**Background**

We sell hobby drones online to first-time pilots, and want a small folding quadcopter with a camera. It travels in a jacket pocket or small bag and goes out by parcel post. Most returns come from broken arms, damaged rotor blades and batteries forced in the wrong way. Handset and phone app exist already; this brief covers the aircraft.

**Goals**

- Folds and opens by hand, without tools. Open arms stay put in flight and give way in a knock instead of breaking.
- Live forward view, set by hand anywhere from level to 40 degrees down, plus a downward view for holding position.
- Hovers for 6.6 minutes (0.11 h) on a charge, drawing 19 W at 3.7 V nominal.
- At half charge, full throttle lifts at least 1.4 times the weight.
- The customer can change a blade with a small screwdriver, and the battery with bare hands. The battery can't be pushed home upside down.

**Constraints**

- 200,000 a year.
- Folded, rotors included: within 145 x 110 x 65 mm.
- Flying, over the turning blades: within 320 x 290 mm, for use indoors.
- Ready to fly: no more than 130 g.
- A front foot that catches in a drifting landing takes 6 N, level, toward the body and close to the floor.
- Survives a 1 m drop in its shipping box.
- Used indoors and outdoors in calm, dry weather.
- Charges from a 5 V supply through a USB Micro-B socket, with an opening of about 8.4 x 3.4 mm for the plug. The handset link is at 2.4 GHz.

# The design

**Rotor size and flight time**

Flight time sets the rotor. I expect about 117 g with leads, from estimates piece by piece, and size the drive for that; the specification carries a nominal 100 g. Each rotor then lifts 29 g in hover.

Small propellers straight on the motors would save the gears. But the ideal power for a given lift rises as the diameter falls: at 55 mm it is twice that at 110 mm, and flight time would fall by some 40% even with the gear's 15% loss saved. I take 110 mm, with two blades per rotor. The rotor centres stand 174 mm apart in front, 178 mm behind and 151 mm fore and aft. The blades sweep 288 x 261 mm, and the front tips miss the nose by about 7 mm.

I estimate that such a rotor needs 2.7 mN m at 6,400 rpm. An 8 x 20 mm coreless motor runs at 48,000 rpm unloaded on 3.7 V, which is 0.74 mN m per ampere. Through a 4:1 gear at 85% that gives 2.5 mN m per ampere at the rotor, so hover takes about 1.2 A with the idle current. Four motors and 0.3 A for video make 5.1 A, or 19 W. A 650 mAh cell would last 0.65 / 5.1 = 7.6 minutes if emptied; 6.6 minutes uses 86% of it.

At half charge I expect 8,100 rpm. Lift grows with the square of speed: (8,100 / 6,400)² = 1.6 times the weight. The torque becomes 4.3 mN m, between the 3.7 rated at 1.6 A and the 4.7 available at the board's 2 A limit. Full throttle is for bursts.

**Four arms beside a short body**

From hinge to rotor is 77.6 mm, and the pod reaches 11 mm further. Two folded arms in line along one flank would need over 175 mm, against 145 allowed. So they overlap, at two levels: the front arms hinge 23.7 mm above the rear ones. All swing through 119 degrees and end almost parallel to the body.

That makes pod height critical. An upright motor needs 20 mm for its can and 3 mm for a pinion before any roof or rotor. I lay the motor along the arm instead and turn the corner with a crown gear. The pod is 16.8 mm high, and from its rim to the top of the hub cap is 23.2 mm, so a folded rear rotor stays 0.5 mm below the level of the front arms. The arm needs only 11.2 x 13.3 mm of section round the 8 mm can.

The rear arms fold first, because the front legs swing through their place. A 1, sunk 0.15 mm into the top shell beside each rear hinge, marks them, and a card in the box, not drawn yet, is to show the order in pictures. The front pods stand on 32 mm legs, the low rear pods on 3.7 mm stubs. The body rests with its nose 1.7 degrees up.

**A drive that sets its own mesh**

A nylon pinion with 9 teeth of module 0.3 drives 36 acetal teeth. The crown gear lies over the pinion, so rotor thrust and tooth force both push its hub up against the lower bush. That one face sets the mesh depth. The 1.5 mm rotor shaft is hardened 420 steel in two oiled bronze bushes. Its ends step down to 1.2 mm, so their knurls pass through the bushes without scoring them.

The motor lies in two saddles. A 1 mm rubber pad on the pod cover fills a 0.8 mm gap and presses it home. Vents in the arm's roof lie over the can.

The blades are polypropylene and swing on 3 mm pins moulded on the hub, so they fold away when they hit something. One central screw frees the cap and both blades.

**Hinges that hold and let go**

A friction hinge wouldn't pull the arm against its stop, and would slacken with wear. I use a steel leaf, 0.3 mm thick, beside each arm's root ring. It sits on the flank of a groove and pulls the arm against its stop, at both ends of travel. Between the grooves it bends by about 0.85 mm. As a beam on a 17 mm span it gives 19 N/mm, so 16 N; at the 5 mm ring that is about 80 N mm. The plastic seats give a little, so I expect nearer 60. A rotor's reaction torque is at most 4.7 N mm, so the arm stays open in flight. About 1 N across the pod folds it.

The motor leads go round the hinge post inside the ring and leave at its back, so folding hardly pulls on them.

**The foot that catches**

6 N at 1 mm above the sole gives 6 x 31 = 186 N mm at the leg's root. The hollow root, 9.2 mm outside and 7.2 inside, sees about 4 MPa, where ABS yields at about 40; even tripled at the root's sharp corner, that leaves room. The harder question is how the cover stays on. The load pulls its outboard end down, so a toe there hooks over a lip in the pod, and the inboard end presses up on its two screw bosses, 21 mm away. The toe takes about 186 / 21 = 9 N. A flange stiffens the front cover's plate between them.

**Cameras, battery and electronics**

The forward camera sits in a barrel on two 6 mm trunnions, held between the halves of a cradle under the nose. A foam pad against the barrel gives about 13 N mm of friction, and lugs stop the tilt at level and at 45 degrees down. A servo would add mass for something set once a flight. The downward camera looks through the cradle's floor.

The battery module slides in at the tail and clicks behind the edge of a window in the belly. A 2 mm bevel along one lower edge rides on a wedge in the bay, which stops an upside-down pack at the mouth. Its USB socket and charger travel with it; the socket faces the side of the bay, so the battery is drawn out to charge. Full throttle can draw 8.4 A, so the connector is rated 9 A, and its pin half floats by 0.25 mm to follow the pack.

The flight board lies on a tray over the battery. It limits each motor to 2 A. A finger or hair caught in one rotor would leave the other three turning, so the firmware cuts all four when one is blocked. A blocked motor of 0.4 ohm takes its 2 A at 0.8 V, where one that drives its rotor at 8,100 rpm needs 3.3 V. The firmware therefore cuts when a motor stays at 2 A for 0.2 s on less than half the cell's voltage; by estimate, a free rotor starts up past that in under 0.1 s. This firmware is still to be written, and must be tested on blocked rotors before any customer flies. Motor and lamp plugs are of different series, so they can't be swapped.

**Making 200,000 a year**

The structural plastic parts are injection moulded, mostly in ABS with walls of 0.9 to 1.2 mm. Diagonally opposite arms are the same moulding, so four arms need two shapes; legs and stubs are on the covers. Tall window edges, where mould halves shut on each other, lean by 3 degrees. The lower shell needs one slide, for the lamp pockets and the ribbed nose panel. The leaves are stamped, the shafts cold headed and ground, the bushes sintered. Motors, cell, cameras, video module, connectors and 32 identical 1.4 x 4 mm screws are bought.

**Order of assembly**

Each arm is finished first: bushes, shaft with gear, hub pressed on while the pod is open, motor, cover, blades. The lower shell takes lamps, camera unit, connector, tray and flight board. Then the arms drop on their posts, the leaves into their slots, and the plugs go in from above. The top shell closes it all with six screws from below. For repair, any arm lifts out once those six screws, the top shell and the arm's leaf are out and its plug is pulled.

**Check against the brief**

- Folded size: met, 129 x 99 x 55 mm of the 145 x 110 x 65 allowed, with the blades laid back along the arms.
- Flying size: met, 288 x 261 mm of 320 x 290.
- Mass: met by estimate, 117 g of 130; to be weighed.
- Hover of 6.6 minutes at 19 W: to be tested. It depends on the blade estimate.
- Lift at half charge: to be tested. I expect 1.6, but poorer blades could bring it to 1.35, which would miss the 1.4 asked. In that case the blades must be reshaped before release.
- Camera: met, level to 45 degrees down where 40 are asked, with a second camera facing down.
- Folding by hand: met. Holding in flight, and giving way in a knock that folds the arm: to be tested, since the release torque depends on how much the seats yield. Giving way in a knock from the side: missed, because it drives the arm against its stop. Before release the stops must yield too, though not to the 6 N at a foot, and the nose screws' posts close behind the front stops must make room. How far has to be worked out, as the front tips have only 7 mm to the nose.
- Foot load: to be tested. The leg has ample margin; toe, lip and the cover's plate decide, and their stresses have to be worked out first. A catch that pushes the foot rearward across the arm folds it instead; pushed forward, the arm bears on its stop.
- Blade and battery changes: met, with one screw for the blades and about 3 N of a fingertip on the battery's latch. Upside-down battery: stopped at the mouth.
- Charging: to be tested. The USB Micro-B socket, 7.5 x 2.5 mm, sits in the battery case's 8.4 x 3.4 mm opening with 0.9 mm to spare in width and in height. It stands 1.1 mm over the charge board's edge; flush with that edge, its mouth would lie 1.3 mm inside the case, and the plug might not go home. The 2.4 GHz link: to be tested.
- Boxed drop: to be tested. Parcel post: open until UN 38.3 test reports cover both the cell and the finished battery module.
- Dry use: there are no seals, and dry air needs none. Motor and cell temperatures outdoors on a warm day: to be tested.
- Volume: the processes suit it, but it isn't shown yet. Cavities and cycle times, for 800,000 hubs and as many of each blade a year, and assembly time have to be worked out.

Two weak spots remain. The crown mesh has a contact ratio barely above 1, by estimate, so it will be audible and needs a wear test. And the folding order has to be learnt, because front arms folded first block the rear ones; whether mark and card are enough must be tried with first-time pilots before release. The model still lacks the yielding stops and the room behind them, 

design.py (build123d, millimetres) builds the pieces and their assembly, and ends with product, the parts list, where each made piece names the folder of its shop programs. Its other words: bodies: what moves as one, the first standing still; joins: how the copies of a body hold; joints: a tree, each at 0 in the pose drawn; after: joints that move first; holds_by: the pair that keeps a setting, or hand, or load; stops: copies that meet at the end of a range; couples: gears, screws, belts and cables; cables: drawn only; order: each copy with the way it comes from, and how far; show: about six seconds of the product at work; comes_out: pulls right out; limbs: a latch, tab or flap that bends as part of its piece; yearly: how many are made in a year; spec: the ratings, loads, sizes and flows of such a product; drives: what moves each axis; tools: tool points with their payload; balances: it walks, flies, swims or balances. Part 1 of 3:

FILE: design.py
"""Folding camera quadcopter. The nose points to -y, so the pilot's left is +x.

Heights are in the body's frame, from the soles of the front legs; STANCE sets the drone on its feet.
"""
import functools
import math
from collections import namedtuple

from build123d import *


# Mouldings and their screws
WALL, FLOOR, SHELL_WALL, FLANK_WALL = 1.0, 1.2, 0.95, 1.15
ARM_ROOF, COVER_WALL, CRADLE_WALL = 0.9, 1.1, 0.9
DRAFT = 1.0
RIB_DRAFT = 0.6
SHUT_DRAFT = 3  # of a window's edges, where cavity and core shut on each other
INSIDE_R, ROOT_FILLET = 0.5, 0.3  # between walls, and at the foot of ribs and bosses
PLAY = 0.1
SCREW_D, SCREW_L, SCREW_HEAD = 1.4, 4, 2.7
PILOT_D, PILOT_DEPTH, CLEAR_D, WELL_D = 1.1, 3.8, 1.6, 3.0
BOSS_D, POST_D, POST_FOOT = 3.2, 5.0, 1.0
SPIGOT_D, REAR_SPIGOT_D, SPIGOT_L = 3.0, 2.8, 1.2  # the front pair locates the top shell, the rear pair has room for shrinkage
RUBBER, FOAM = (4, 4, 1), (4, 4, 1.5)  # pads under the motors and behind the camera

# Rotor pattern
FRONT_X, REAR_X, ROTOR_Y = 87, 89, 75.5
FRONT_Z, REAR_Z = 32, 8.3  # rims of the pods
SWEEP = 31  # of each open arm, from square to the body
FOLD = 119

# Arm: origin on the rotor axis at the pod's rim, +x outboard, +y the side that folds against the body
ARM_HALF, ARM_TOP, ARM_EDGE, ARM_BLEND = 5.6, 13.3, 1.8, 1.2
ROOT_TOP, ROOT_BOTTOM, ROOT_RAMP = 11.7, 3.2, (-61, -54)
ELBOW = [(-66.7, ARM_HALF), (-73, 9.4)]
HEEL = (-69.5, -ARM_HALF)
FLARE_X, FLARE_END, FLARE_R = -16, -4.5, 26
FACET_X, FACET_ANGLE, FACET_RUN = -58.5, -42, 7
DIMPLE_X, DOME_DIMPLE_X = -61.3, -6
PIVOT = (-77.5, 4.5)
RING_R, RING_BOTTOM, RING_STEP, RING_BORE = 5, 2.4, 6.4, 5.2
LEAD_EXIT, LEAD_GATE, LEAD_PINS = 130, 2.2, (-39, -44, -49)
WEB_X = -67
DOME_X, DOME_R, DOME_TOP, DOME_EDGE = -0.8, 9.9, 16.8, 3.3
DRUM_X, DRUM_R, DRUM_TOP = 1.4, 9.6, 8
NUB_ANGLE = 24
VENTS, VENT_Y, VENT_W = [(-24.9, 4.6), (-18.8, 4.4), (-13.5, 3.4)], 2.3, 1.6
EAR_X, EAR_Y, EAR_TOP, EAR_BOSS_TOP = -11.6, 6.3, 3.5, 11.2
EAR_D = 4.8
TAB_X, TAB_W = -22, 3.2
COVER_END, FLANGE_TOP = -33, 3.5
STUD, STUD_D, STUD_L = (-2.5, 5.3), 2.6, 2.5
COVER_GAP, TOE_W, TOE_SWING = 0.15, 3.8, 20  # the cover's toe hooks over a lip in the pod, and the cover swings shut
LEG_X, LEG_D, FOOT_D, FOOT_EDGE = 4.3, 9.2, 5.2, 0.6
STUB_X, STUB_L = 1, 3.7

# Drive
MOTOR_D, MOTOR_L, MOTOR_SHAFT, MOTOR_REACH = 8, 20, 1.0, 5
MOTOR_X, MOTOR_Z = -10.2, 5.9
SADDLES, MOTOR_PAD_X = (-15.9, -28.2), -18.7
MODULE, PINION_TEETH, CROWN_TEETH, PRESSURE_ANGLE, SHIFT, BACKLASH = 0.3, 9, 36, 20, 0.2, 0.07
PINION_X, PINION_L, PINION_GRIP = -8.2, 3, 0.03
# The crown gear lies over the pinion: thrust and tooth force both hold its hub against the lower bush, which alone sets the depth of the mesh.
CROWN_IN, CROWN_OUT, CROWN_TIP, CROWN_ROOT = 5.3, 6.2, 1.16, 1.85  # tip and root lie so far over the pinion's axis
CROWN_HUB_D, CROWN_WEB, THRUST_RING = 3.2, 0.9, 0.2
BUSH_D, BUSH_BORE, BUSH_L, BUSH_GRIP, CRUSH_RIBS, CRUSH_LAND = 4.6, 1.53, 1.5, 0.06, 8, 0.2
TUBE_D, TUBE_FLOOR, TUBE_WELL = 7, 14.4, 5.1
TUBE_BOTTOM = MOTOR_Z + CROWN_ROOT + CROWN_WEB + THRUST_RING
SHAFT_D, SHAFT_END_D, SHAFT_END, SHAFT_GRIP, SHAFT_CHAMFER = 1.5, 1.2, 2.6, 0.06, 0.15
END_FLOAT, SHAFT_LEAD, OIL_FILM = 0.15, 0.3, 0.02
CROWN_TOP, HUB_BOTTOM = TUBE_BOTTOM - OIL_FILM, TUBE_FLOOR + END_FLOAT
JOURNAL = (CROWN_TOP - SHAFT_LEAD, HUB_BOTTOM + SHAFT_LEAD)  # the shoulders that gear and hub are pressed up to
SHAFT_BOTTOM, SHAFT_TOP = JOURNAL[0] - SHAFT_END, JOURNAL[1] + SHAFT_END

# Rotor
HUB_L, HUB_W, HUB_CORNER, HUB_NECK = 19.8, 7, 3.2, 4.4
HUB_PLATE, CAP_PLATE = (17.9, 19.2), (21.7, 23.2)
PIN_X, PIN_D, PIN_SINK = 6.6, 3, 0.5
CAP_SEAT = 22.0
BLADE_Z, BLADE_ROOT_R, BLADE_ROOT_T = (HUB_PLATE[1] + CAP_PLATE[0]) / 2, 3.4, 2.3
BLADE_PAD, BLADE_EDGE, BLADE_CAMBER, BLADE_CORNER = (8, 2), 0.5, 0.045, 1.5
PAD_RIM, PAD_FIELD = 0.5, 0.25  # width of the rim round the pad's sunken field, and its depth
# span, widths to the leading and trailing edge, heights of these edges, and thickness
BLADE = [(2.6, 2.0, 2.0, 0.1, -0.3, 1.1), (5, 4.1, 4.1, 0.4, -1.2, 1.2), (8, 5.2, 6.5, 0.8, -2.7, 1.2), (12, 5.6, 7.6, 1.1, -3.6, 1.2),
         (18, 5.4, 7.2, 1.0, -3.8, 1.15), (26, 4.9, 6.4, 0.5, -3.6, 1.1), (36, 4.1, 5.3, -0.2, -3.3, 1.0), (48.5, 3.3, 4.0, -1.0, -3.0, 0.9)]
BLADE_STOPS = (-118, 106)  # a clockwise blade meets the cap and the hub at these angles

# Body: half outlines at the seam
NOSE = [(12, -70.2), (14.6, -68), (26.3, -60.8)]
NOSE_LEAN = [0.38, 0.3, 0.17]  # the fascia falls back by so much a millimetre down
SHOULDER = [(28.6, -19.8), (27.6, -17)]
WAIST = (21.2, -11.2)
TAIL_Y = 55.1
FLANK = [(20.9, 3), (19.9, 44.5), (16.7, 53.4), (15.2, TAIL_Y)]
LUG, LUG_TOP = [(29.7, 25.6), (31.1, 34.5), (30.4, 44.4), (18.5, 53.4)], 24.7
LUG_ROOT, LUG_EDGE = (17, 20), 0.6
FOLD_MARK, FOLD_MARK_DEPTH = (25.5, 39), 0.15  # the 1 beside each rear hinge
HULL_FRONT = -21.5
FRONT_SEAM, REAR_SEAM = FRONT_Z + ROOT_TOP + PLAY, REAR_Z + ROOT_TOP + PLAY
SEAM = [(-80, 47.3), (-45, FRONT_SEAM), (WAIST[1], FRONT_SEAM), (FLANK[0][1], REAR_SEAM), (65, REAR_SEAM)]  # behind the nose
FRONT_FLOOR, REAR_FLOOR = FRONT_Z + RING_BOTTOM - PLAY, REAR_Z + RING_BOTTOM - PLAY
CHIN = [(-72, 42.2), (-63, 36), (-58.5, 36), (-50, FRONT_FLOOR - FLOOR)]
# y, crown height, half widths of the middle panel, the bevel's foot and the ridge, the ridge's drop, slope of the side panel
ROOF = [(-75, 49.0, 11.6, 14.2, 18, 2.1, 0.16), (-52, 52.0, 13.8, 16.2, 19, 2.2, 0.25), (-30, 53.1, 13.9, 16.2, 19, 2.3, 0.39), (-8, 52.7, 13.1, 15.3, 18, 2.3, 0.46),
        (14, 51.0, 12.4, 14.4, 17, 1.9, 0.5), (36, 48.2, 11.8, 13.5, 16, 1.2, 0.55), (58, 44.6, 11.0, 12.6, 15, 0.8, 0.55)]
ROOF_CROWN, ROOF_BEVEL, ROOF_EDGE = 0.35, 1.7, 1.0
LAMP_X, LAMP_Z, LAMP_SEAT, LAMP_HOLE = 21.2, 41, -58.7, 3.1
GRILLE_W, GRILLE_Z, GRILLE_PITCH, GRILLE_RIBS, GRILLE_FRAME = 18, 40.6, 1.1, 5, 0.6
SLOT_Y, SLOT_PITCH, SLOTS = 26.6, 2.1, 5
BUTTON_Y, BUTTON_SIZE, BUTTON_COLLAR, BUTTON_TRAVEL = 31.8, (8.6, 4.6), 46.6, 0.25
BUTTON_FLOAT = 0.4  # free room over the flange, so that no stack of tolerances holds the switch down
BUTTON_FLANGE = BUTTON_COLLAR - BUTTON_FLOAT
NOSE_POST = (23.6, -48, 40.4)  # outboard of the camera's cheeks, where a driver passes them
# Detent: a steel leaf beside each root ring, on two seats, whose nose is drawn into the flank of its groove
LEAF_L, LEAF_W, LEAF_T, LEAF_SPAN = 18.6, 4.5, 0.3, 17
LEAF_ANGLE, LEAF_R, LEAF_RAMP, LEAF_PRELOAD = 45, 1.2, 1.45, 0.4
LEAF_BACK, LEAF_Z = 6.1, 7.15  # from the pivot, and over the pod's rim
TIE_BACK, TIE_H, TIE_RAMP = 6, 1.4, 3  # the web between the front seats: from the pivot, its height under the leads, and the run of its ends
GROOVE_FLANK, GROOVE_BOTTOM, GROOVE_LEAD = 42, 4.2, 0.5  # each groove runs on past its stop, so that the leaf holds the arm against it
ANTENNA_Y = -2.6

# Battery, tray and flight board
PACK_HALF, PACK_FRONT, PACK_H, PACK_WALL = 14, -11.5, 11.4, 0.95
PACK_Z = REAR_FLOOR + PLAY
BAY_HALF, RAIL_H = PACK_HALF + 0.2, 3.2
PACK_BACK, GRIP_PROUD = TAIL_Y + 3, 0.7  # the end plate that is pinched to draw the pack
PACK_KEY, PACK_LEAD = 2, 0.6  # the bevel of its left lower edge, which keys it, and the lead-in of its nose
THUMB_Y, THUMB_PITCH, THUMB_GROOVES, THUMB_GROOVE = 30, 2.6, 7, (16, 1.3, 0.25)
CELL, CELL_Y = (25, 42, 8), 22.7
THERMISTOR, THERMISTOR_Y, THERMISTOR_PADS = (3.6, 8, 0.5), 18, (2.9, 4.4)
LATCH_X, LATCH_Y, LATCH_T, SLIT = (-12.5, 10.5), (45, 55), 1.8, 1.0
BARB_W, BARB_L, BARB_H, BARB_PLAY = 4, 6.3, 1.15, 0.3
PRESS_PAD, PRESS_PAD_H = (2.2, 3.3, 4.8), 1.55  # its crest and the foot of its rear slope, from the tongue's front edge
BELLY_WINDOW, WINDOW_BEVEL = (11.7, -8, LATCH_Y[0] + BARB_L + BARB_PLAY), 0.7  # half width, front and rear
CHARGER, CHARGER_Y, CHARGER_Z, CHARGER_PEGS = (25.4, 11, 0.8), -4.8, PACK_Z + 3, [(-10.5, 3), (5.2, -3.4)]
CELL_PAD, PEG_D = (2.2, 3.6), 1.4
CHARGE_LAMP, LAMP_PORT = (5.4, 3.9), 2
USB_OPENING = (8.4, 3.4)  # USB Micro-B
USB_SOCKET = (5, 7.5, 2.5)  # it stands over the charge board's edge, so that its mouth is almost flush with the case
POWER_PLUG, POWER_PIN_D, POWER_PITCH = (7, 4.6, 4.4), 1.0, 3
POWER_LEAD_D = 1.7  # silicone wire, AWG 22
PLUG_FLOAT = 0.25  # the pin half follows the pack by so much each way
POWER_Z = CHARGER_Z + CHARGER[2]
TRAY_Z, TRAY_Y, TRAY_POSTS = PACK_Z + PACK_H + 0.2, (-14.5, 53), [(x, y) for x in (-16.1, 16.1) for y in (-9, 41.5)]
BOARD, BOARD_Y, BOARD_Z = (30, 46, 0.8), 14, 31
BOARD_HOLES = [(x, y) for x in (-12, 12) for y in (-20, 20)]
BOARD_TOP = BOARD_Z + BOARD[2]
MOTOR_SOCKET, LAMP_SOCKET, VIDEO_SOCKET = (11.8, 13), (4, -19.6), (-11.8, 0)
SUPPLY_SOCKET, ANTENNA_PAD, BAROMETER = (0, -13.7), (13.2, -7.2), (4, 9)
# Top-entry headers: pitch, length beyond the outer pins, depth, height alone and with the plug, how far the row of tails lies off the middle, their length and their holes
Series = namedtuple("Series", "pitch end depth height mated row tail hole")
PH = Series(2, 3.9, 4.5, 6, 8, 0.55, 3.4, 0.75)  # JST PH, for motors and video
ZH = Series(1.5, 3, 3.5, 4.5, 5.6, 0.45, 2.7, 0.73)  # JST ZH, for the lamps, so that their leads and the motors' can't be swapped
TAIL_W, PLUG_GRIP = 0.5, 0.04
SWITCH_BODY, SWITCH_H, SWITCH_STEM, STEM_GRIP = (6, 6, 3.5), 7.3, (2.4, 2.4, 2.5), 0.04
BAROMETER_SIZE, PAD_SIZE = (2, 2.5, 1), (5, 5, 3)

# Camera
TILT_Y, TILT_Z, TILT, TILT_RANGE = -55.5, 18.5, 12, 45
CHEEK_IN, CHEEK_OUT, CHEEK_R, CHEEK_EDGE = 14.2, 21.3, 9.8, (2.6, 2)
CHEEK_SCREW = (17.3, -6.8)
CRADLE_HALF, CRADLE_FRONT, CRADLE_BACK, CRADLE_DEPTH = 18.7, 10.2, 31, 9.2  # from the tilt axis
CRADLE_HEIGHT = FRONT_FLOOR - FLOOR - TILT_Z
CRADLE_SCREW_Y, VIDEO_Y, VIDEO_Z, TILT_PAD_X = 27.4, 17.8, -2.6, -1.2
MOUNTS = [(x, 14) for x in (-15.8, 15.8)]
VIDEO_SIZE, LEAD_WINDOW, WINDOW_Y = (28, 12.6, 0.8), (27, 13.5), 18.4
VIDEO_HEADER_X = 8  # its tails pass beside the downward camera
BARREL_R, BARREL_HALF = 9.3, 13.8
FACE_Y, FACE, FACE_CORNER, RIM = -12.8, (24.2, 15.2), 2.8, (0.8, 0.3)
RECESS_X, RECESS, RECESS_DEPTH = 3.2, (14.4, 12.2), 1.6
LENS_X, LENS_HOLE, CAMERA_SIZE = 5.4, 5, (8, 8, 5)
LENS_SEAT = -FACE_Y - RECESS_DEPTH - COVER_WALL
TRUNNION_D, TRUNNION_END, STOP_LUG = 6, 18.5, (2.9, 7.2, 3)
HEAD_SCREW_X = -6

LOW = (Align.CENTER, Align.CENTER, Align.MIN)
HIGH = (Align.CENTER, Align.CENTER, Align.MAX)


def tan(degrees):
    return math.tan(math.radians(degrees))


def polar(r, degrees, about=(0, 0)):
    return about[0] + r * math.cos(math.radians(degrees)), about[1] + r * math.sin(math.radians(degrees))


def both_sides(half):
    """A closed outline from its +x half, anticlockwise."""
    return [*half, *((-x, *rest) for x, *rest in reversed(half))]


def inset_outline(points, amounts):
    """Moves the sides of an outline inward, by one amount at each corner."""
    turn = math.copysign(1, sum(a[0] * b[1] - a[1] * b[0] for a, b in zip(points, points[1:] + points[:1])))
    moved = []
    for before, corner, after, amount in zip(points[-1:] + points, points, points[1:] + points[:1], amounts):
        a, b = ((Vector(*q) - Vector(*p)).normalized() for p, q in ((before, corner), (corner, after)))
        way = Vector(-a.Y - b.Y, a.X + b.X) * (turn * amount / (1 + a.dot(b)))
        moved.append((corner[0] + way.X, corner[1] + way.Y))
    return moved


def between(lower, z0, upper, z1):
    """The ruled solid between two level outlines."""
    return Solid.make_loft([Wire.make_polygon([(x, y, z) for x, y in outline]) for outline, z in ((lower, z0), (upper, z1))], ruled=True)


def drafted(points, z0, z1, draft=RIB_DRAFT):
    """A prism that has this outline at z0 and narrows toward z1; a negative draft widens it."""
    return between(points, z0, inset_outline(points, [abs(z1 - z0) * tan(draft)] * len(points)), z1)


def rib(x0, x1, y0, y1, z0, z1, draft=RIB_DRAFT):
    return drafted([(x0, y0), (x1, y0), (x1, y1), (x0, y1)], z0, z1, draft)


def boss(at, d, z0, z1, draft=RIB_DRAFT):
    """A round boss or core pin that is d across at z0 and narrows toward z1; a negative draft widens it."""
    plane, length = Plane((*at, z0), z_dir=(0, 0, z1 - z0)), abs(z1 - z0)
    return Solid.make_cone(d / 2, d / 2 - length * tan(draft), length, plane) if draft else Solid.make_cylinder(d / 2, length, plane)


def screw_well(at, face, mouth):
    """Clearance hole and well for a screw that clamps one wall against the face at this height, driven from the mouth."""
    seat = face + math.copysign(WALL, mouth - face)
    return boss(at, WELL_D, seat, mouth, -RIB_DRAFT).fuse(boss(at, CLEAR_D, seat, face, 0))


def pilot(at, face, way):
    return boss(at, PILOT_D, face, face + way * PILOT_DEPTH, 0)


def side_profile(points, z, half=60):
    """All between a line of (y, z) points and the level z, across the body."""
    outline = [*points, (points[-1][0], z), (points[0][0], z)]
    return Solid.extrude(Face(Wire.make_polygon([(-half, *p) for p in outline])), (2 * half, 0, 0))


def rounded(part, r, where, hollow=False):
    """The part with a fillet on each sharp ridge, or each inside corner if hollow, whose middle lies where asked. A room's ridges are its piece's inside corners."""
    solid, sides, edges = part.solid(), {}, []
    for face in solid.faces():
        for edge in face.edges():
            sides.setdefault(edge, []).append(face)
    for edge, faces in sides.items():
        if where(middle := edge @ 0.5):
            first, second = faces[0].normal_at(middle), faces[-1].normal_at(middle)
            if first.get_angle(second) > 30 and solid.is_inside(middle + (first - second) * 0.01) == hollow:
                edges.append(edge)
    return solid.fillet(r, edges)


def footed(solid, floor):
    """A rib or post that reaches into the floor at this height, with a fillet round its foot."""
    box, rim = solid.bounding_box(), 2 * ROOT_FILLET
    plate = rib(box.min.X - rim, box.max.X + rim, box.min.Y - rim, box.max.Y + rim, floor, floor - rim, 0)
    return rounded(solid.fuse(plate), ROOT_FILLET, lambda at: abs(at.Z - floor) < 0.01, hollow=True)


# ---------------------------------------------------------------- arms

def flare(k):
    """Where the arm widens into the pod: place and half width, for k from 0 to 1."""
    run = k * (FLARE_END - FLARE_X)
    return FLARE_X + run, ARM_HALF + FLARE_R - math.sqrt(FLARE_R ** 2 - run ** 2)


def arm_section(x, half, inset):
    with BuildSketch(Plane.YZ.offset(x)) as section:
        Trapezoid(2 * (half - inset), ARM_TOP - inset * ARM_ROOF / WALL, 90 - DRAFT, align=(Align.CENTER, Align.MIN))
        fillet(section.vertices().group_by(Axis.Y)[-1], ARM_EDGE - inset)
    return section.sketch.face()


@functools.cache
def arm_skin(inset=0.0):
    """Beam and pod; with an inset, the room inside them."""
    root = [(ROOT_RAMP[1], ARM_HALF), *ELBOW, (PIVOT[0], ELBOW[1][1]), polar(RING_R - 2 * PLAY, 235, PIVOT), HEEL, (ROOT_RAMP[1], -ARM_HALF)]
    with BuildPart() as skin:
        extrude(arm_section(FLARE_X, ARM_HALF, inset), FLARE_X - ELBOW[0][0] - 1, dir=(-1, 0, 0))
        add(Solid.make_loft([arm_section(*flare(k / 4), inset).outer_wire() for k in range(5)]))
        add(drafted(inset_outline(root, [inset] * len(root)), 0, ROOT_TOP - inset, DRAFT))
        with BuildSketch(Plane((FACET_X, 0, ROOT_TOP - inset), x_dir=(*polar(1, FACET_ANGLE), 0), z_dir=(*polar(1, FACET_ANGLE - 90), 0))):
            Polygon((-40, 0), (0, 0), (2 * FACET_RUN, 2 * (ARM_TOP - ROOT_TOP)), (-40, 2 * (ARM_TOP - ROOT_TOP)), align=None)
        extrude(amount=40, both=True, mode=Mode.SUBTRACT)
        dome = boss((DOME_X, 0), 2 * (DOME_R - inset), 0, DOME_TOP - inset, DRAFT)
        add(dome.fillet(DOME_EDGE - inset, dome.edges().sort_by(Axis.Z)[-1:]))
        if not inset:
            fillet([e for e in skin.edges(Select.NEW) if e.center().Z > WALL], ARM_BLEND)
        add(boss((DRUM_X, 0), 2 * (DRUM_R - inset), 0, DRUM_TOP - inset, DRAFT))
    return skin.part


def motor_room(d=MOTOR_D):
    """A seat along the motor's axis that is open downward."""
    with BuildPart() as room:
        with BuildSketch(Plane.YZ.offset(MOTOR_X)):
            with Locations((0, MOTOR_Z)):
                Circle(d / 2)
            Polygon((-d / 2, MOTOR_Z), (-d / 2 - 0.2, 0), (d / 2 + 0.2, 0), (d / 2, MOTOR_Z), align=None)
        extrude(amount=MOTOR_L + 2, dir=(-1, 0, 0))
        extrude(room.faces().sort_by(Axis.X)[-1], 2)
    return room.part


def ring_notch(angle):
    return rib(0, RING_R + 0.6, -LEAD_GATE / 2, LEAD_GATE / 2, RING_BOTTOM, RING_STEP - 0.6, 3).moved(Location((*PIVOT, 0), angle))


def ear_notches():
    """They leave room inboard for the ears to swing in."""
    return [boss((EAR_X - PLAY, side * EAR_Y), EAR_D + 5 * PLAY, 0, EAR_TOP) for side in (-1, 1)]


def toe_room(z0, z1, draft, grow=0.0, lean=0):
    """The crescent between dome and drum at the pod's outboard end, as wide as the cover's toe. Under the drum's top, its inner side leans away from the dome."""
    half, ledge = TOE_W / 2 + grow, DRUM_TOP - WALL
    foot = DOME_R + ledge * (tan(SHUT_DRAFT) - tan(DRAFT))
    with BuildPart() as room:
        add(boss((DRUM_X, 0), 2 * (DRUM_R - WALL), z0, z1, draft))
        add(rib(0, 2 * DRUM_R, -half, half, z0, z1, lean), mode=Mode.INTERSECT)
        for r, top, angle in ((foot, ledge, SHUT_DRAFT), (DOME_R, DOME_TOP, DRAFT)):
            add(boss((DOME_X, 0), 2 * (r - grow), 0, top, angle), mode=Mode.SUBTRACT)
    return room.part


def toe_window():
    """The way of the steel that forms the lip's upper face; it shuts on the core at three sides."""
    return toe_room(COVER_WALL - PLAY, DRUM_TOP + 1, -RIB_DRAFT, lean=-SHUT_DRAFT)


def detent_groove(fold, way):
    """The groove that holds the arm at this fold; the leaf's nose bears on the flank that lies toward way."""
    nose, turn = LEAF_R + LEAF_T, math.radians(LEAF_ANGLE)
    tip = LEAF_BACK - LEAF_T - (LEAF_R + nose) * (1 - math.cos(turn)) - LEAF_RAMP * math.sin(turn) + LEAF_PRELOAD
    touch = polar(nose, 180 - GROOVE_FLANK, (tip + nose, 0))
    flank = [(r, touch[1] + (r - touch[0]) / tan(GROOVE_FLANK)) for r in (GROOVE_BOTTOM, RING_R + 0.6)]
    outline = [*((r, way * side) for r, side in flank), *((r, -way * (side + GROOVE_LEAD)) for r, side in reversed(flank))]
    groove = drafted(outline, LEAF_Z - 0.2, ROOT_TOP + 1, -RIB_DRAFT)
    lead_in = between([(r + 0.1, side) for r, side in outline], ROOT_TOP - 0.8, [(r - 0.5, side) for r, side in outline], ROOT_TOP)
    return groove.fuse(lead_in).moved(Location((*PIVOT, 0), 180 + SWEEP - fold))


def bush_seat():
    """A fluted bore. Only its narrow lands are crushed, so the bush sits tight at any size of the moulding, and the tube stays under 9 MPa."""
    with BuildSketch() as seat:
        Circle((BUSH_D + PLAY) / 2)
        with PolarLocations(BUSH_D / 2, CRUSH_RIBS):
            Rectangle(0.4, CRUSH_LAND, mode=Mode.SUBTRACT)
        Circle((BUSH_D - BUSH_GRIP) / 2)
    return seat.sketch


@functools.cache
def make_arm_a():
    """The arm of the two clockwise rotors: an open channel with the motor's saddles and the bearing tube."""
    ears = [(EAR_X, side * EAR_Y) for side in (-1, 1)]
    with BuildPart() as saddles:
        for x in SADDLES:
            add(rib(x - WALL / 2, x + WALL / 2, -8, 8, MOTOR_Z - 1.5, ARM_TOP, -RIB_DRAFT))
        add(motor_room(), mode=Mode.SUBTRACT)
    with BuildPart() as end_stops:
        for x in (MOTOR_X + PLAY, MOTOR_X - MOTOR_L - PLAY - WALL):
            add(rib(x, x + WALL, -9, 9, MOTOR_Z - 1, DOME_TOP, -RIB_DRAFT))
        add(motor_room(MOTOR_D - 2.8), mode=Mode.SUBTRACT)
    with BuildPart() as inner_ribs:  # a web behind the hinge's stops, and pins that the leads weave through
        add(rib(WEB_X - 0.6, WEB_X + 0.6, -10, 10, 0, ARM_TOP, -RIB_DRAFT))
        add(rib(WEB_X - 2, WEB_X + 2, 0.3 - LEAD_GATE / 2, 0.3 + LEAD_GATE / 2, 0, RING_STEP - 0.5, DRAFT), mode=Mode.SUBTRACT)
        add([boss((x, 0), 1.3, 7.8, ARM_TOP, -DRAFT) for x in LEAD_PINS])
    with BuildPart() as room:
        add(rounded(arm_skin(WALL), INSIDE_R, lambda at: at.Z > PLAY))
        add([saddles.part, end_stops.part, inner_ribs.part, boss((0, 0), TUBE_D, TUBE_BOTTOM, DOME_TOP, -DRAFT)], mode=Mode.SUBTRACT)
        add(rounded(room.part, ROOT_FILLET, lambda at: at.Z > PLAY), mode=Mode.REPLACE)
        for angle in (-35, 35):  # ledges for the cover
            add(rib(DRUM_R - 2.1, DRUM_R, -0.55, 0.55, FLANGE_TOP, DRUM_TOP, -RIB_DRAFT).moved(Location((DRUM_X, 0, 0), angle)), mode=Mode.SUBTRACT)
    with BuildPart() as arm:
        add(arm_skin())
        add(room.part, mode=Mode.SUBTRACT)
        with BuildSketch(Plane.XZ):
            Polygon((-90, -1), (ROOT_RAMP[1], -1), (ROOT_RAMP[1], 0), (ROOT_RAMP[0], ROOT_BOTTOM), (-90, ROOT_BOTTOM), align=None)
        extrude(amount=15, both=True, mode=Mode.SUBTRACT)
        # Root ring, with the way for the leads and two grooves for the detent
        add(boss(PIVOT, 2 * RING_R, RING_BOTTOM, ROOT_TOP))
        add([boss(PIVOT, RING_BORE, ROOT_TOP, RING_BOTTOM, -RIB_DRAFT), boss(PIVOT, 2 * (RING_R - WALL), RING_BOTTOM, RING_STEP)], mode=Mode.SUBTRACT)
        add([ring_notch(angle) for angle in (-10, LEAD_EXIT)], mode=Mode.SUBTRACT)
        add([detent_groove(0, -1), detent_groove(FOLD, 1)], mode=Mode.SUBTRACT)
        # Lip under the cover's toe
        add(toe_room(0, COVER_WALL - PLAY, RIB_DRAFT))
        add(toe_window(), mode=Mode.SUBTRACT)
        # Screw bosses over the cover's ears
        for at in ears:
            rod = boss(at, BOSS_D, EAR_TOP, EAR_BOSS_TOP)
            add(rod.fillet(1.1, rod.edges().sort_by(Axis.Z)[-1:]))
        add([*ear_notches(), *(pilot(at, EAR_TOP, 1) for at in ears)], mode=Mode.SUBTRACT)
        with Locations((TAB_X, 0, 0)):
            Box(TAB_W + 2 * PLAY, 4 * ARM_HALF, WALL, mode=Mode.SUBTRACT)
        # Ribs that a propeller guard hooks behind
        for angle in (-NUB_ANGLE, NUB_ANGLE):
            add(rib(DRUM_R - 0.6, DRUM_R + 0.55, -1.3, 1.3, 0, DRUM_TOP - 0.3, DRAFT).moved(Location((DRUM_X, 0, 0), angle)))
            add(rib(DOME_R - 0.8, DOME_R + 0.5, -1.1, 1.1, DRUM_TOP - 0.6, DOME_TOP - DOME_EDGE - 0.8, DRAFT).moved(Location((DOME_X, 0, 0), 1.5 * angle)))
        # Seats of the two bushes
        add([boss((0, 0), TUBE_WELL, TUBE_FLOOR, DOME_TOP, -RIB_DRAFT), boss((0, 0), BUSH_D - 0.6, TUBE_BOTTOM, TUBE_FLOOR, 1.5)], mode=Mode.SUBTRACT)
        for mouth, inward in ((TUBE_BOTTOM, 1), (TUBE_FLOOR, -1)):
            extrude(bush_seat().moved(Pos(0, 0, mouth)), BUSH_L, dir=(0, 0, inward), mode=Mode.SUBTRACT)
            add(boss((0, 0), BUSH_D + 0.3, mouth, mouth + inward * SHAFT_LEAD, 35), mode=Mode.SUBTRACT)
        with BuildSketch(Plane.XY.offset(ARM_TOP)):
            for x, length in VENTS:
                with Locations((x, -VENT_Y), (x, VENT_Y)):
                    RectangleRounded(length, VENT_W, 0.6)
        extrude(amount=-ARM_ROOF - ROOT_FILLET, mode=Mode.SUBTRACT)
        with Locations((DIMPLE_X, 0, ROOT_TOP + 0.9)):
            Sphere(1.1, mode=Mode.SUBTRACT)
        with Locations((DOME_DIMPLE_X, 0, DOME_TOP + 0.95)):
            Sphere(1.1, mode=Mode.SUBTRACT)
    return arm.part


def make_arm_b():
    return mirror(make_arm_a(), Plane.XZ)


def cover_plan(gap):
    """The pod's outline, so far inside its skin."""
    with BuildSketch() as plan:
        with BuildLine():
            far, near = ([(x, side * (half - gap)) for x, half in map(flare, (0, 0.5, 1))] for side in (1, -1))
            ThreePointArc(*far)
            ThreePointArc(*near)
            Polyline(far[0], (COVER_END, far[0][1]), (COVER_END, near[0][1]), near[0])
            Line(far[2], near[2])
        make_face()
        for x, r in ((DOME_X, DOME_R), (DRUM_X, DRUM_R)):
            with Locations((x, 0)):
                Circle(r - gap)
    return plan.sketch


def pod_cover(flange_end):
    """The plate that shuts the pod: hooked at its outboard end, screwed at its ears, and stiffened by a flange. Its rubber pad presses the motor into the arm's saddles."""
    gap = WALL + COVER_GAP
    ears = [(EAR_X, side * EAR_Y) for side in (-1, 1)]
    with BuildPart() as flange:
        lean = (FLANGE_TOP - COVER_WALL) * tan(DRAFT)
        for foot, top, mode in ((gap, gap + lean, Mode.ADD), (gap + WALL + 2 * lean, gap + WALL + lean, Mode.SUBTRACT)):
            loft([cover_plan(foot).moved(Pos(0, 0, COVER_WALL)), cover_plan(top).moved(Pos(0, 0, FLANGE_TOP))], ruled=True, mode=mode)
        add(rib(LEG_X + LEG_D / 2 - WALL + PLAY / 2, DRUM_X + DRUM_R - gap - 0.6, -TOE_W / 2 - 1, TOE_W / 2 + 1, COVER_WALL, FLANGE_TOP))
        split(bisect_by=Plane.YZ.offset(flange_end))
    with BuildPart() as cover:
        extrude(cover_plan(gap), COVER_WALL, dir=(0, 0, 1))
        add(flange.part)
        add(toe_room(0, COVER_WALL, 0, COVER_GAP), mode=Mode.SUBTRACT)
        with Locations((TAB_X, 0, 0)):
            Box(TAB_W, 2 * ARM_HALF, WALL)
        for x in SADDLES:
            add(rib(x - COVER_WALL / 2, x + COVER_WALL / 2, -2.6, 2.6, COVER_WALL, MOTOR_Z - 2))
        add(Solid.make_cylinder((MOTOR_D + PLAY) / 2, MOTOR_L, Plane((MOTOR_X, 0, MOTOR_Z), z_dir=(-1, 0, 0))), mode=Mode.SUBTRACT)
        for at in ears:
            add(boss(at, EAR_D + 0.1, 0, EAR_TOP))
            add(screw_well(at, EAR_TOP, 0), mode=Mode.SUBTRACT)
        for side in (-1, 1):
            add(boss((STUD[0], side * STUD[1]), STUD_D, 0, -STUD_L, 2))
    return cover.part


def leg_skin(inset=0.0):
    with BuildPart() as leg:
        with Locations((LEG_X, 0, 0)):
            Cone(FOOT_D / 2 - inset, LEG_D / 2 - inset, FRONT_Z - 1.5 * inset, align=HIGH)
        fillet(leg.edges().sort_by(Axis.Z)[0], FOOT_EDGE)
        if inset:
            add(boss((LEG_X, 0), LEG_D - 2 * inset, 0, COVER_WALL, 0))
    return leg.part


def make_front_cover():
    with BuildPart() as cover:
        add([pod_cover(TAB_X - TAB_W), leg_skin()])
        add(leg_skin(WALL), mode=Mode.SUBTRACT)
    return cover.part


def make_rear_cover():
    stub = boss((STUB_X, 0), FOOT_D, -STUB_L, 0, -5)
    with BuildPart() as cover:
        add([pod_cover(DRUM_R - 3), stub.fillet(FOOT_EDGE, stub.edges().sort_by(Axis.Z)[:1])])
        add(boss((STUB_X, 0), FOOT_D - 2 * WALL, COVER_WALL - STUB_L, COVER_WALL, -5), mode=Mode.SUBTRACT)
    return cover.part


def leaf_wing():
    """The straight length on each side of the leaf's nose."""
    slope = math.radians(LEAF_ANGLE)
    return LEAF_L / 2 - (2 * LEAF_R + LEAF_T) * math.sin(slope) - LEAF_RAMP * math.cos(slope)


def make_detent_spring():
    """Built as it leaves the tool: its back on z = 0, its nose up."""
    r, wing = LEAF_R + LEAF_T / 2, leaf_wing()
    with BuildPart() as spring:
        with BuildSketch(Plane.XZ):
            with BuildLine():
                line = Line((-LEAF_L / 2, LEAF_T / 2), (wing - LEAF_L / 2, LEAF_T / 2))
                for turn, length in ((LEAF_ANGLE, LEAF_RAMP), (-2 * LEAF_ANGLE, LEAF_RAMP), (LEAF_ANGLE, wing)):
                    bend = JernArc(line @ 1, line % 1, r, turn)
                    line = Line(bend @ 1, bend @ 1 + (bend % 1) * length)
            trace(line_width=LEAF_T)
        extrude(amount=LEAF_W / 2, both=True)
    return spring.part


def make_friction_pad():
    with BuildPart() as pad:
        Box(*RUBBER, align=LOW)
    return pad.part


def make_tilt_pad():
    """The camera's barrel squeezes it by two fifths, with about 2 N: 13 N mm at the tilt."""
    with BuildPart() as pad:
        Box(*FOAM, align=LOW)
    return pad.part


# ---------------------------------------------------------------- drive

PINION_R = MODULE * PINION_TEETH / 2
BASE_R = PINION_R * math.cos(math.radians(PRESSURE_ANGLE))
TIP_R, ROOT_R = PINION_R + MODULE * (1 + SHIFT), PINION_R - MODULE * (1.25 - SHIFT)
RATIO = CROWN_TEETH / PINION_TEETH


def half_tooth(r):
    """Half the angle, in radians, that a tooth of the pinion takes at this radius."""
    involute = lambda a: math.tan(a) - a
    at_pitch = (math.pi / 2 + 2 * SHIFT * tan(PRESSURE_ANGLE)) / PINION_TEETH
    return at_pitch + involute(math.radians(PRESSURE_ANGLE)) - involute(math.acos(min(BASE_R / r, 1)))


def make_pinion():
    radii = [BASE_R + (TIP_R - BASE_R) * k / 4 for k in range(5)]
    flank = [polar(r, math.degrees(half_tooth(r))) for r in radii]
    with BuildSketch() as tooth:
        with BuildLine():
            other = [(x, -y) for x, y in flank]
            Spline(*flank)
            Spline(*other)
            ThreePointArc(flank[-1], (TIP_R, 0), other[-1])
            Polyline(flank[0], (0, 0), other[0])
        make_face()
    with BuildPart() as pinion:
        with BuildSketch():
            Circle(ROOT_R)
            with PolarLocations(0, PINION_TEETH):
                add(tooth.sketch)
            Circle((MOTOR_SHAFT - PINION_GRIP) / 2, mode=Mode.SUBTRACT)
        extrude(amount=PINION_L, dir=(0, 0, 1))
        Cone(MOTOR_SHAFT / 2 + 0.2, MOTOR_SHAFT / 2 - 0.1, SHAFT_LEAD, align=LOW, mode=Mode.SUBTRACT)
    return pinion.part


def crown_tooth():
    """At each radius the tooth is the rack that the pinion rolls on there."""
    sections = []
    for r in (CROWN_IN, (CROWN_IN + CROWN_OUT) / 2, CROWN_OUT):
        rolling = r / RATIO
        slope = math.tan(math.acos(BASE_R / rolling))
        half = lambda depth: math.pi * r / CROWN_TEETH - rolling * half_tooth(rolling) - BACKLASH / 2 + (depth - rolling) * slope
        sections.append(Wire.make_polygon([(r, side * half(depth), MOTOR_Z + depth) for side, depth in ((-1, CROWN_ROOT), (1, CROWN_ROOT), (1, CROWN_TIP), (-1, CROWN_TIP))]))
    return Solid.make_loft(sections)


def shaft_seat(face, way, depth):
    """The bore for one end of the rotor shaft, behind a funnel whose floor takes the shoulder."""
    funnel = boss((0, 0), SHAFT_D + PLAY, face + way * SHAFT_LEAD, face, -25)
    return funnel.fuse(boss((0, 0), SHAFT_END_D - SHAFT_GRIP, face, face + way * depth, 0))


def make_crown_gear():
    """Its teeth point down."""
    face = MOTOR_Z + CROWN_ROOT
    with BuildPart() as gear:
        with Locations((0, 0, face)):
            Cylinder(CROWN_OUT + 0.1, CROWN_WEB, align=LOW)
        add(boss((0, 0), CROWN_HUB_D, SHAFT_BOTTOM, CROWN_TOP, 0))
        with PolarLocations(0, CROWN_TEETH):
            add(crown_tooth())
        with PolarLocations(3.45, 4, 45):
            Hole(1.25)
        add(shaft_seat(CROWN_TOP, -1, CROWN_TOP - SHAFT_BOTTOM), mode=Mode.SUBTRACT)
    return gear.part


def make_rotor_shaft():
    """Hardened, its journal ground. Both ends are stepped down and knurled: their crests, 1.28 across, pass clear through the bushes."""
    with BuildPart() as shaft:
        add(boss((0, 0), SHAFT_END_D, SHAFT_BOTTOM, SHAFT_TOP, 0))
        chamfer(shaft.edges().filter_by(GeomType.CIRCLE), SHAFT_CHAMFER)
        add(boss((0, 0), SHAFT_D, *JOURNAL, 0))
    return shaft.part


def make_bush():
    with BuildPart() as bush:
        Cylinder(BUSH_D / 2, BUSH_L, align=LOW)
        Hole(BUSH_BORE / 2)
    return bush.part


def make_motor_can():
    with BuildPart() as can:
        Cylinder(MOTOR_D / 2, MOTOR_L, align=HIGH)
        fillet(can.edges().group_by(Axis.Z)[-1], 0.4)
        Cylinder(1.25, 0.5, align=LOW)
        with Locations((0, 0, -MOTOR_L)):
            Cylinder(MOTOR_D / 2 - 0.5, 0.4, align=LOW, mode=Mode.SUBTRACT)
        with Locations((0, 0, 0.5)):
            Cylinder(MOTOR_SHAFT / 2 + 0.03, MOTOR_L - 2.4, align=HIGH, mode=Mode.SUBTRACT)
    return can.part


def make_motor_shaft():
    """Its finely knurled end bites into the nylon pinion, which pushes on with about 35 N."""
    with BuildPart() as shaft:
        add(boss((0, 0), MOTOR_SHAFT, 3 - MOTOR_L, MOTOR_REACH, 0))
        chamfer(shaft.edges().group_by(Axis.Z)[-1], 0.1)
    return shaft.part


# ---------------------------------------------------------------- rotors

def make_hub():
    with BuildPart() as hub:
        with BuildSketch(Plane.XY.offset(HUB_PLATE[0])):
            RectangleRounded(HUB_L, HUB_W, HUB_CORNER)
        extrude(amount=HUB_PLATE[1] - HUB_PLATE[0])
        add([boss((0, 0), HUB_NECK, HUB_PLATE[0], HUB_BOTTOM), boss((0, 0), HUB_NECK, HUB_PLATE[1], CAP_SEAT - WALL)])
        with Locations((-PIN_X, 0, HUB_PLATE[1]), (PIN_X, 0, HUB_PLATE[1])):
            Cylinder(PIN_D / 2, CAP_PLATE[0] + PIN_SINK - PLAY - HUB_PLATE[1], align=LOW)
        chamfer(hub.edges().group_by(Axis.Z)[-1], 0.2)
        add([pilot((0, 0), CAP_SEAT - WALL, -1), shaft_seat(HUB_BOTTOM, 1, SHAFT_TOP + PLAY - HUB_BOTTOM)], mode=Mode.SUBTRACT)
    return hub.part


def make_hub_cap():
    with BuildPart() as cap:
        with BuildSketch(Plane.XY.offset(CAP_PLATE[0])):
            RectangleRounded(HUB_L, HUB_W, HUB_CORNER)
        extrude(amount=CAP_PLATE[1] - CAP_PLATE[0])
        fillet(cap.edges().group_by(Axis.Z)[-1], 0.3)
        add(boss((0, 0), POST_D, CAP_PLATE[0], CAP_SEAT - WALL))
        add(screw_well((0, 0), CAP_SEAT - WALL, CAP_PLATE[1]), mode=Mode.SUBTRACT)
        with Locations((-PIN_X, 0, CAP_PLATE[0]), (PIN_X, 0, CAP_PLATE[0])):
            Cylinder(PIN_D / 2 + PLAY / 2, PIN_SINK, align=LOW, mode=Mode.SUBTRACT)
    return cap.part


def blade_stations(count=19):
    """The blade's rows at even steps, on smooth curves through the given ones: a loft through uneven sections bulges."""
    rates = [[(v - u) / (b[0] - a[0]) for u, v in zip(a, b)] for a, b in zip(BLADE, BLADE[1:])]
    slopes = [rates[0], *([2 * p * q / (p + q) if p * q > 0 else 0 for p, q in zip(a, b)] for a, b in zip(rates, rates[1:])), rates[-1]]
    for i in range(count):
        span = BLADE[0][0] + (BLADE[-1][0] - BLADE[0][0]) * i / (count - 1)
        k = sum(row[0] < span for row in BLADE[1:-1])
        h = BLADE[k + 1][0] - BLADE[k][0]
        t = (span - BLADE[k][0]) / h
        yield [(1 + 2 * t) * (1 - t) ** 2 * a + t * (1 - t) ** 2 * h * p + t * t * (3 - 2 * t) * b + t * t * (t - 1) * h * q for a, b, p, q in zip(BLADE[k], BLADE[k + 1], slopes[k], slopes[k + 1])]


def camber_line(span, lead, trail, z_lead, z_trail, lift=0.0, edge=0.0):
    """Leading edge, middle and trailing edge of a blade's section."""
    middle = (z_lead + z_trail) / 2 + BLADE_CAMBER * (lead + trail)
    return [(span, -lead, z_lead + edge), (span, (trail - lead) / 2, middle + lift), (span, trail, z_trail + edge)]


def blade_pad(inset=0.0):
    """The thick root round the pin, which runs out onto the blade."""
    (reach, end), root = BLADE_PAD, BLADE_ROOT_R
    lean = math.degrees(math.acos((root - end) / reach))
    with BuildSketch() as pad:
        Circle(root - inset)
        with Locations((reach, 0)):
            Circle(end - inset)
        Polygon(polar(root - inset, -lean), polar(end - inset, -lean, (reach, 0)), polar(end - inset, lean, (reach, 0)), polar(root - inset, lean), align=None)
    return pad.sketch


@functools.cache
def make_blade_a():
    """The clockwise blade; its origin is the middle of the pin's hole."""
    sections = []
    for *station, thickness in blade_stations():
        upper, lower = (camber_line(*station, side * thickness / 2, side * BLADE_EDGE / 2) for side in (1, -1))
        sections.append(Face(Wire([Edge.make_three_point_arc(*upper), Edge.make_line(upper[2], lower[2]), Edge.make_three_point_arc(*lower[::-1]), Edge.make_line(lower[0], upper[0])])))
    with BuildPart() as blade:
        add(Solid.make_loft([section.outer_wire() for section in sections]))
        span, lead, trail = BLADE[-1][:3]
        with BuildSketch():  # round corners at the tip
            for y, side in ((-lead, -1), (trail, 1)):
                with BuildLine():
                    corner = [(span - 2 * BLADE_CORNER, y + side * 0.8), (span - 0.6, y - side * 0.35), (span + 0.2, y - side * 1.6 * BLADE_CORNER)]
                    ThreePointArc(*corner)
                    Polyline(corner[2], (span + 1, y + side), corner[0])
                make_face()
        extrude(amount=5, both=True, mode=Mode.SUBTRACT)
        extrude(blade_pad(), BLADE_ROOT_T / 2, both=True)
        with BuildSketch(Plane.XY.offset(BLADE_ROOT_T / 2)):
            add(blade_pad(PAD_RIM))
            Circle(BLADE_ROOT_R + PAD_RIM, mode=Mode.SUBTRACT)
        extrude(amount=PAD_FIELD, dir=(0, 0, -1), mode=Mode.SUBTRACT)
        Hole(PIN_D / 2 + PLAY)
    return blade.part


def make_blade_b():
    return mirror(make_blade_a(), Plane.XZ)


# ---------------------------------------------------------------- body

def arm_point(point, side, end, fold=0):
    """Where a point of the arm's plan lies in the body: side 1 is left, end -1 the nose."""
    folded = Vector(*PIVOT) + (Vector(*point) - Vector(*PIVOT)).rotate(Axis.Z, fold)
    swept = folded.rotate(Axis.Z, -SWEEP)
    return side * ((FRONT_X if end < 0 else REAR_X) + swept.X), end * (ROTOR_Y - swept.Y)


CORNERS = [(1, -1), (-1, -1), (1, 1), (-1, 1)]


def seam_z(y):
    (y0, z0), (y1, z1) = next(pair for pair in zip(SEAM, SEAM[1:]) if y <= pair[1][0])
    return z0 + (z1 - z0) * (y - y0) / (y1 - y0)


def shell_wall(outline, inset, way, z0, z1, draft=DRAFT, lean=None, flank=WAIST[1]):
    """The solid inside a wall that passes through the outline at the seam and narrows upward (way 1) or downward (-1). From y = flank back it is thicker."""
    levels, insets = [], [inset * (FLANK_WALL / SHELL_WALL if y >= flank else 1) for x, y in outline]
    for z in (z0, z1):
        heights = [way * (z - seam_z(y)) for x, y in outline]
        leaning = [(x, y + (lean or {}).get(y, 0) * h) for (x, y), h in zip(outline, heights)]
        levels += [inset_outline(leaning, [wall + h * tan(draft) for wall, h in zip(insets, heights)]), z]
    return between(*levels)


def lug_outline(side):
    return [(side * x, y) for x, y in (LUG_ROOT, *LUG, (BAY_HALF, LUG[-1][1]), (BAY_HALF, LUG_ROOT[1]))]

def lug(side, inset, z, draft, cap=None):
    outline = lug_outline(side)
    way = math.copysign(1, z - REAR_SEAM)
    return drafted(inset_outline(outline, [inset - tan(draft)] * len(outline)), REAR_SEAM - way, z - way * (inset if cap is None else cap), draft)


@functools.cache
def roof(inset=0.0):
    """All under the top surface: a crowned middle panel, two bevels and two falling side panels."""
    sections = []
    for y, top, panel, foot, ridge, drop, slope in ROOF:
        under = inset * math.hypot(1, slope)
        half = [(31, y, 0), (31, y, top - drop - (31 - ridge) * slope - under), (ridge, y, top - drop - under), (foot, y, top - ROOF_BEVEL - 1.25 * inset), (panel, y, top - ROOF_CROWN - 1.25 * inset)]
        other = [(-x, *rest) for x, *rest in half]
        sides = Wire.make_polygon([*other[::-1], *half], close=False)
        sections.append(Wire([*sides.edges(), Edge.make_three_point_arc(half[-1], (0, y, top - inset * FLANK_WALL / SHELL_WALL), other[-1])]))
    return Solid.make_loft(sections)


def lug_cap(side, hull):
    """The top of a rear lug: chamfered round its edge, and with a fillet against the hull's flank"""
    ledge = hull.fuse(rib(-40, 40, LUG_ROOT[1] - 1, TAIL_Y - LUG_EDGE, REAR_SEAM - 3, LUG_TOP, 0))
    cap = lug(side, 0, LUG_TOP + LUG_EDGE, 3)
    return cap.chamfer(2 * LUG_EDGE, None, cap.edges().group_by(Axis.Z)[-1]) & rounded(ledge, INSIDE_R, lambda at: abs(at.Z - LUG_TOP) < PLAY, hollow=True)


@functools.cache
def top_skin(inset=0.0, r=0):
    """The top shell as a solid that reaches past the seam; with an inset, the room inside, whose corners have the radius r."""
    hull = shell_wall(both_sides([*NOSE, *SHOULDER, WAIST, *FLANK]), inset, 1, REAR_SEAM - 2, 55)
    with BuildPart() as skin:
        add(hull)
        add(roof(inset), mode=Mode.INTERSECT)
        if not inset:
            walls = [edge for face in skin.faces() if abs(face.normal_at().Z) < 0.1 for edge in face.edges()]
            feet = [edge for edge in skin.edges() if edge.length > TAIL_Y and ROOF[3][2] + 1 < abs((edge @ 0.5).X) < ROOF[3][4] - 1]  # of the two bevels
            fillet([*(edge for face in skin.faces() if face.normal_at().Z > 0.3 for edge in face.edges() if edge in walls), *feet], ROOF_EDGE)
        if r:  # all but the short edges of the bevels at the tail
            add(rounded(skin.part, r, lambda at: at.Z > REAR_SEAM and (at.Y < FLANK[2][1] - 2 or abs(at.X) < ROOF[-1][2] or at.Z < FRONT_Z)), mode=Mode.REPLACE)
        for side in (-1, 1):
            cap = lug(side, inset, LUG_TOP, 3) if inset else lug_cap(side, hull)
            add(rounded(cap, r, lambda at: at.Z > REAR_SEAM) if r else cap)
    return skin.part


@functools.cache
def lower_skin(inset=0.0):
    """The lower shell as a solid that reaches past the seam; with an inset, the room inside."""
    inboard, floor = tuple(Vector(*WAIST) + (Vector(*WAIST) - Vector(*SHOULDER[1])) * 0.6)[:2], inset * FLOOR / SHELL_WALL
    hull = shell_wall(both_sides([(WAIST[0], HULL_FRONT - 0.1), WAIST, *FLANK]), inset, -1, REAR_FLOOR - FLOOR + floor, 47, flank=HULL_FRONT - 1)
    under_chin = side_profile([(y, z + floor * k) for (y, z), k in zip([*CHIN, (0, CHIN[-1][1])], (1.05, 1.05, 0.9, 1, 1))], REAR_SEAM)
    if not inset:  # a fillet where the nose's floor meets the hull
        under_chin = rounded(under_chin.cut(hull), INSIDE_R, lambda at: abs(at.X) < WAIST[0] and at.Y > HULL_FRONT - 1 and at.Z > FRONT_Z)
    with BuildPart() as skin:
        add(shell_wall(both_sides([*NOSE, *SHOULDER, inboard]), 1.06 * inset, -1, FRONT_FLOOR - 3, 48, lean={y: k for (x, y), k in zip(NOSE, NOSE_LEAN)}))
        add(under_chin, mode=Mode.SUBTRACT)
        add(hull)
        add([lug(side, inset, REAR_FLOOR - FLOOR, 2, floor) for side in (-1, 1)])
    return skin.part


def battery_mouth():
    """The opening in the tail, in the lower shell and in the top shell."""
    return [rib(-BAY_HALF, BAY_HALF, TAIL_Y - 3, TAIL_Y + 3, z0, z1, -SHUT_DRAFT) for z0, z1 in ((REAR_FLOOR, REAR_SEAM + 1), (TRAY_Z, REAR_SEAM - 1))]


def antenna_notch():
    return Solid.make_box(6, 1.4, 10, Plane((WAIST[0] - 3, ANTENNA_Y - 0.7, seam_z(ANTENNA_Y) - 1.6)))


def arm_window(side, end):
    """What the arm's root sweeps out of the wall; its two edges are the stops, which meet the root at its underside."""
    reach = (-48, ARM_HALF)
    path = [((HEEL[0] - 3, HEEL[1]), 0), ((reach[0], HEEL[1]), 0), (reach, FOLD / 2), (reach, FOLD), (ELBOW[0], FOLD), (ELBOW[1], FOLD), (PIVOT, 0)]
    floor = FRONT_FLOOR if end < 0 else REAR_FLOOR
    outline, under = [arm_point(point, side, end, fold) for point, fold in path], ROOT_BOTTOM - RING_BOTTOM + PLAY
    return drafted(inset_outline(outline, [under * tan(SHUT_DRAFT)] * len(outline)), floor, floor + 12, -SHUT_DRAFT)


def shell_screws():
    """Place, clamped face and floor of the six screws that close the body."""
    pivots = [(arm_point(PIVOT, side, end), *((FRONT_SEAM - SPIGOT_L, FRONT_FLOOR) if end < 0 else (REAR_SEAM - SPIGOT_L, REAR_FLOOR))) for side, end in CORNERS]
    return [*pivots, *(((side * NOSE_POST[0], NOSE_POST[1]), NOSE_POST[2], FRONT_FLOOR) for side in (-1, 1))]


def button_outline(grow=0.0):
    with BuildSketch() as outline:
        with Locations((0, BUTTON_Y)):
            RectangleRounded(BUTTON_SIZE[0] + 2 * grow, BUTTON_SIZE[1] + 2 * grow, 1.3 + grow)
    return outline.sketch


def make_top_shell():
    def roots(at):
        """Of the bosses and their ribs; the rear ribs' inboard ends have no room for a fillet."""
        near = any(math.dist(place, (at.X, at.Y)) < LEAF_BACK and at.Z > face + SPIGOT_L + PLAY for place, face, floor in shell_screws())
        return near and (at.Y < 0 or abs(at.X) > FLANK[0][0])

    with BuildPart() as room:
        add(top_skin(SHELL_WALL, INSIDE_R))
        for at, face, floor in shell_screws():
            add(boss(at, BOSS_D, face, face + 12, -RIB_DRAFT), mode=Mode.SUBTRACT)
        for (x, y), face, floor in shell_screws()[:4]:  # ribs that keep the arm and its leaf down
            half, seam = COVER_WALL / 2, face + SPIGOT_L
            add(rib(x - half, x + half, y - RING_R, y + RING_R, seam, seam + 9, -RIB_DRAFT), mode=Mode.SUBTRACT)
            add(rib(x, x - math.copysign(LEAF_BACK - 0.5, x), y - half, y + half, seam, seam + 9, -RIB_DRAFT), mode=Mode.SUBTRACT)
        for (x, y), face, floor in shell_screws()[4:]:  # ties from the nose bosses to the wall
            add(rib(x, x + math.copysign(POST_D, x), y - 1.2, y + 1.2, FRONT_SEAM, FRONT_SEAM + 9, -RIB_DRAFT), mode=Mode.SUBTRACT)
        add(rounded(room.part, ROOT_FILLET, roots), mode=Mode.REPLACE)
        extrude(button_outline(WALL + 0.15).moved(Pos(0, 0, BUTTON_COLLAR)), 4, mode=Mode.SUBTRACT)
    with BuildPart() as shell:
        add(top_skin())
        add([side_profile(SEAM, 0), room.part, battery_mouth()[1]], mode=Mode.SUBTRACT)
        for at, face, floor in shell_screws()[:4]:  # spigots that steady the pivot posts
            spigot = boss(at, SPIGOT_D if at[1] < 0 else REAR_SPIGOT_D, face, face + SPIGOT_L, 0)
            add(spigot.chamfer(0.2, None, spigot.edges().sort_by(Axis.Z)[:1]))
            add(pilot(at, face + 0.8, 1), mode=Mode.SUBTRACT)
        add([boss(at, BOSS_D, face, FRONT_SEAM + 1, -RIB_DRAFT) for at, face, floor in shell_screws()[4:]])
        add([pilot(at, face, 1) for at, face, floor in shell_screws()], mode=Mode.SUBTRACT)
        extrude(button_outline(0.15).moved(Pos(0, 0, BUTTON_COLLAR)), 5, mode=Mode.SUBTRACT)
        extrude(button_outline(0.65).moved(Pos(0, 0, BUTTON_COLLAR)), 0.8, taper=40, mode=Mode.SUBTRACT)  # lead-in
        with BuildSketch(Plane.XY.offset(BUTTON_COLLAR)), Locations((0, SLOT_Y)), GridLocations(SLOT_PITCH, 0, SLOTS, 1):
            SlotOverall(2.4, 1, rotation=90)
        extrude(amount=5, mode=Mode.SUBTRACT)
        with BuildSketch(Plane.XY.offset(LUG_TOP)), Locations((-FOLD_MARK[0], FOLD_MARK[1]), FOLD_MARK):  # a 1, read from behind: the rear arms fold first
            Polygon((0.4, 2), (-0.4, 2), (-0.4, -2), (0.3, -2), (1.4, -1.1), (1.4, -0.2), (0.4, -0.9), align=None)
        extrude(amount=-FOLD_MARK_DEPTH, mode=Mode.SUBTRACT)
    return shell.part


def lamp_pocket(side):
    """The diamond-shaped hollow round a nose lamp, and the lamp's hole."""
    floor = LAMP_SEAT - WALL
    rims = [[(-2.3, floor, 0), (0, floor, -2.2), (2.2, floor, 0), (0, floor, 2.2)], [(-8.2, -68.5, 0.8), (-0.6, -68.5, -4.6), (6.6, -68.5, -0.4), (0.4, -68.5, 3.9)]]
    hollow = Solid.make_loft([Wire.make_polygon([(side * (LAMP_X + x), y, LAMP_Z + z) for x, y, z in rim]) for rim in rims], ruled=True)
    return hollow.fuse(Solid.make_cylinder(LAMP_HOLE / 2, WALL, Plane((side * LAMP_X, floor, LAMP_Z), z_dir=(0, 1, 0))))


def fascia_y(z):
    return NOSE[0][1] + (seam_z(NOSE[0][1]) - z) * (NOSE_LEAN[0] + tan(DRAFT))


def leaf_seat(side, end, way):
    """The slotted post that takes one end of a detent's leaf."""
    x, y = arm_point(PIVOT, side, end)
    rim, floor = (FRONT_Z, FRONT_FLOOR) if end < 0 else (REAR_Z, REAR_FLOOR)
    back, near, stop = LEAF_BACK + PLAY / 2, LEAF_SPAN / 2, LEAF_L / 2 + PLAY
    block = lambda inboard, along, *heights: rib(*(x - side * v for v in inboard), *(y + way * v for v in along), *heights)
    post = block((back - SLIT - WALL, back + FLOOR), (near, stop + WALL), rim + ROOT_TOP, floor - 0.5, -RIB_DRAFT)
    if end < 0 or way > 0:  # the others stand in the flank
        post = footed(post, floor)
    return post.cut(block((back - SLIT, back), (near - 1, stop), rim + ROOT_TOP, rim + LEAF_Z, RIB_DRAFT))


def leaf_tie(side):
    """The web under a front leaf. It braces both seats against the thrust of the leaf's ends, and dips to let the motor's leads pass."""
    x, y = arm_point(PIVOT, side, -1)
    middle, near, top = x - side * TIE_BACK, LEAF_SPAN / 2, FRONT_Z + LEAF_Z - 0.3
    web = rib(middle - WALL / 2, middle + WALL / 2, y - near - WALL / 2, y + near + WALL / 2, top, FRONT_FLOOR - 0.5, -RIB_DRAFT)
    dip = both_sides([(near - TIE_RAMP, FRONT_FLOOR + TIE_H), (near, top)])
    return footed(web.cut(side_profile(sorted((y + along, z) for along, z in dip), top + 1)), FRONT_FLOOR)


def bay_key():
    """The wedge along the bay's left corner: the pack's bevel rides on it, and it stops a pack that is upside down at the mouth."""
    foot, rise = PACK_HALF - PACK_KEY, PACK_KEY + 0.5
    corners = [(foot - 0.2, REAR_FLOOR - 0.2), (foot + rise, REAR_FLOOR - 0.2), (foot + rise, REAR_FLOOR + rise)]
    return Solid.extrude(Face(Wire.make_polygon([(x, PACK_FRONT - 0.5, z) for x, z in corners])), (0, TAIL_Y + 2 - PACK_FRONT, 0))
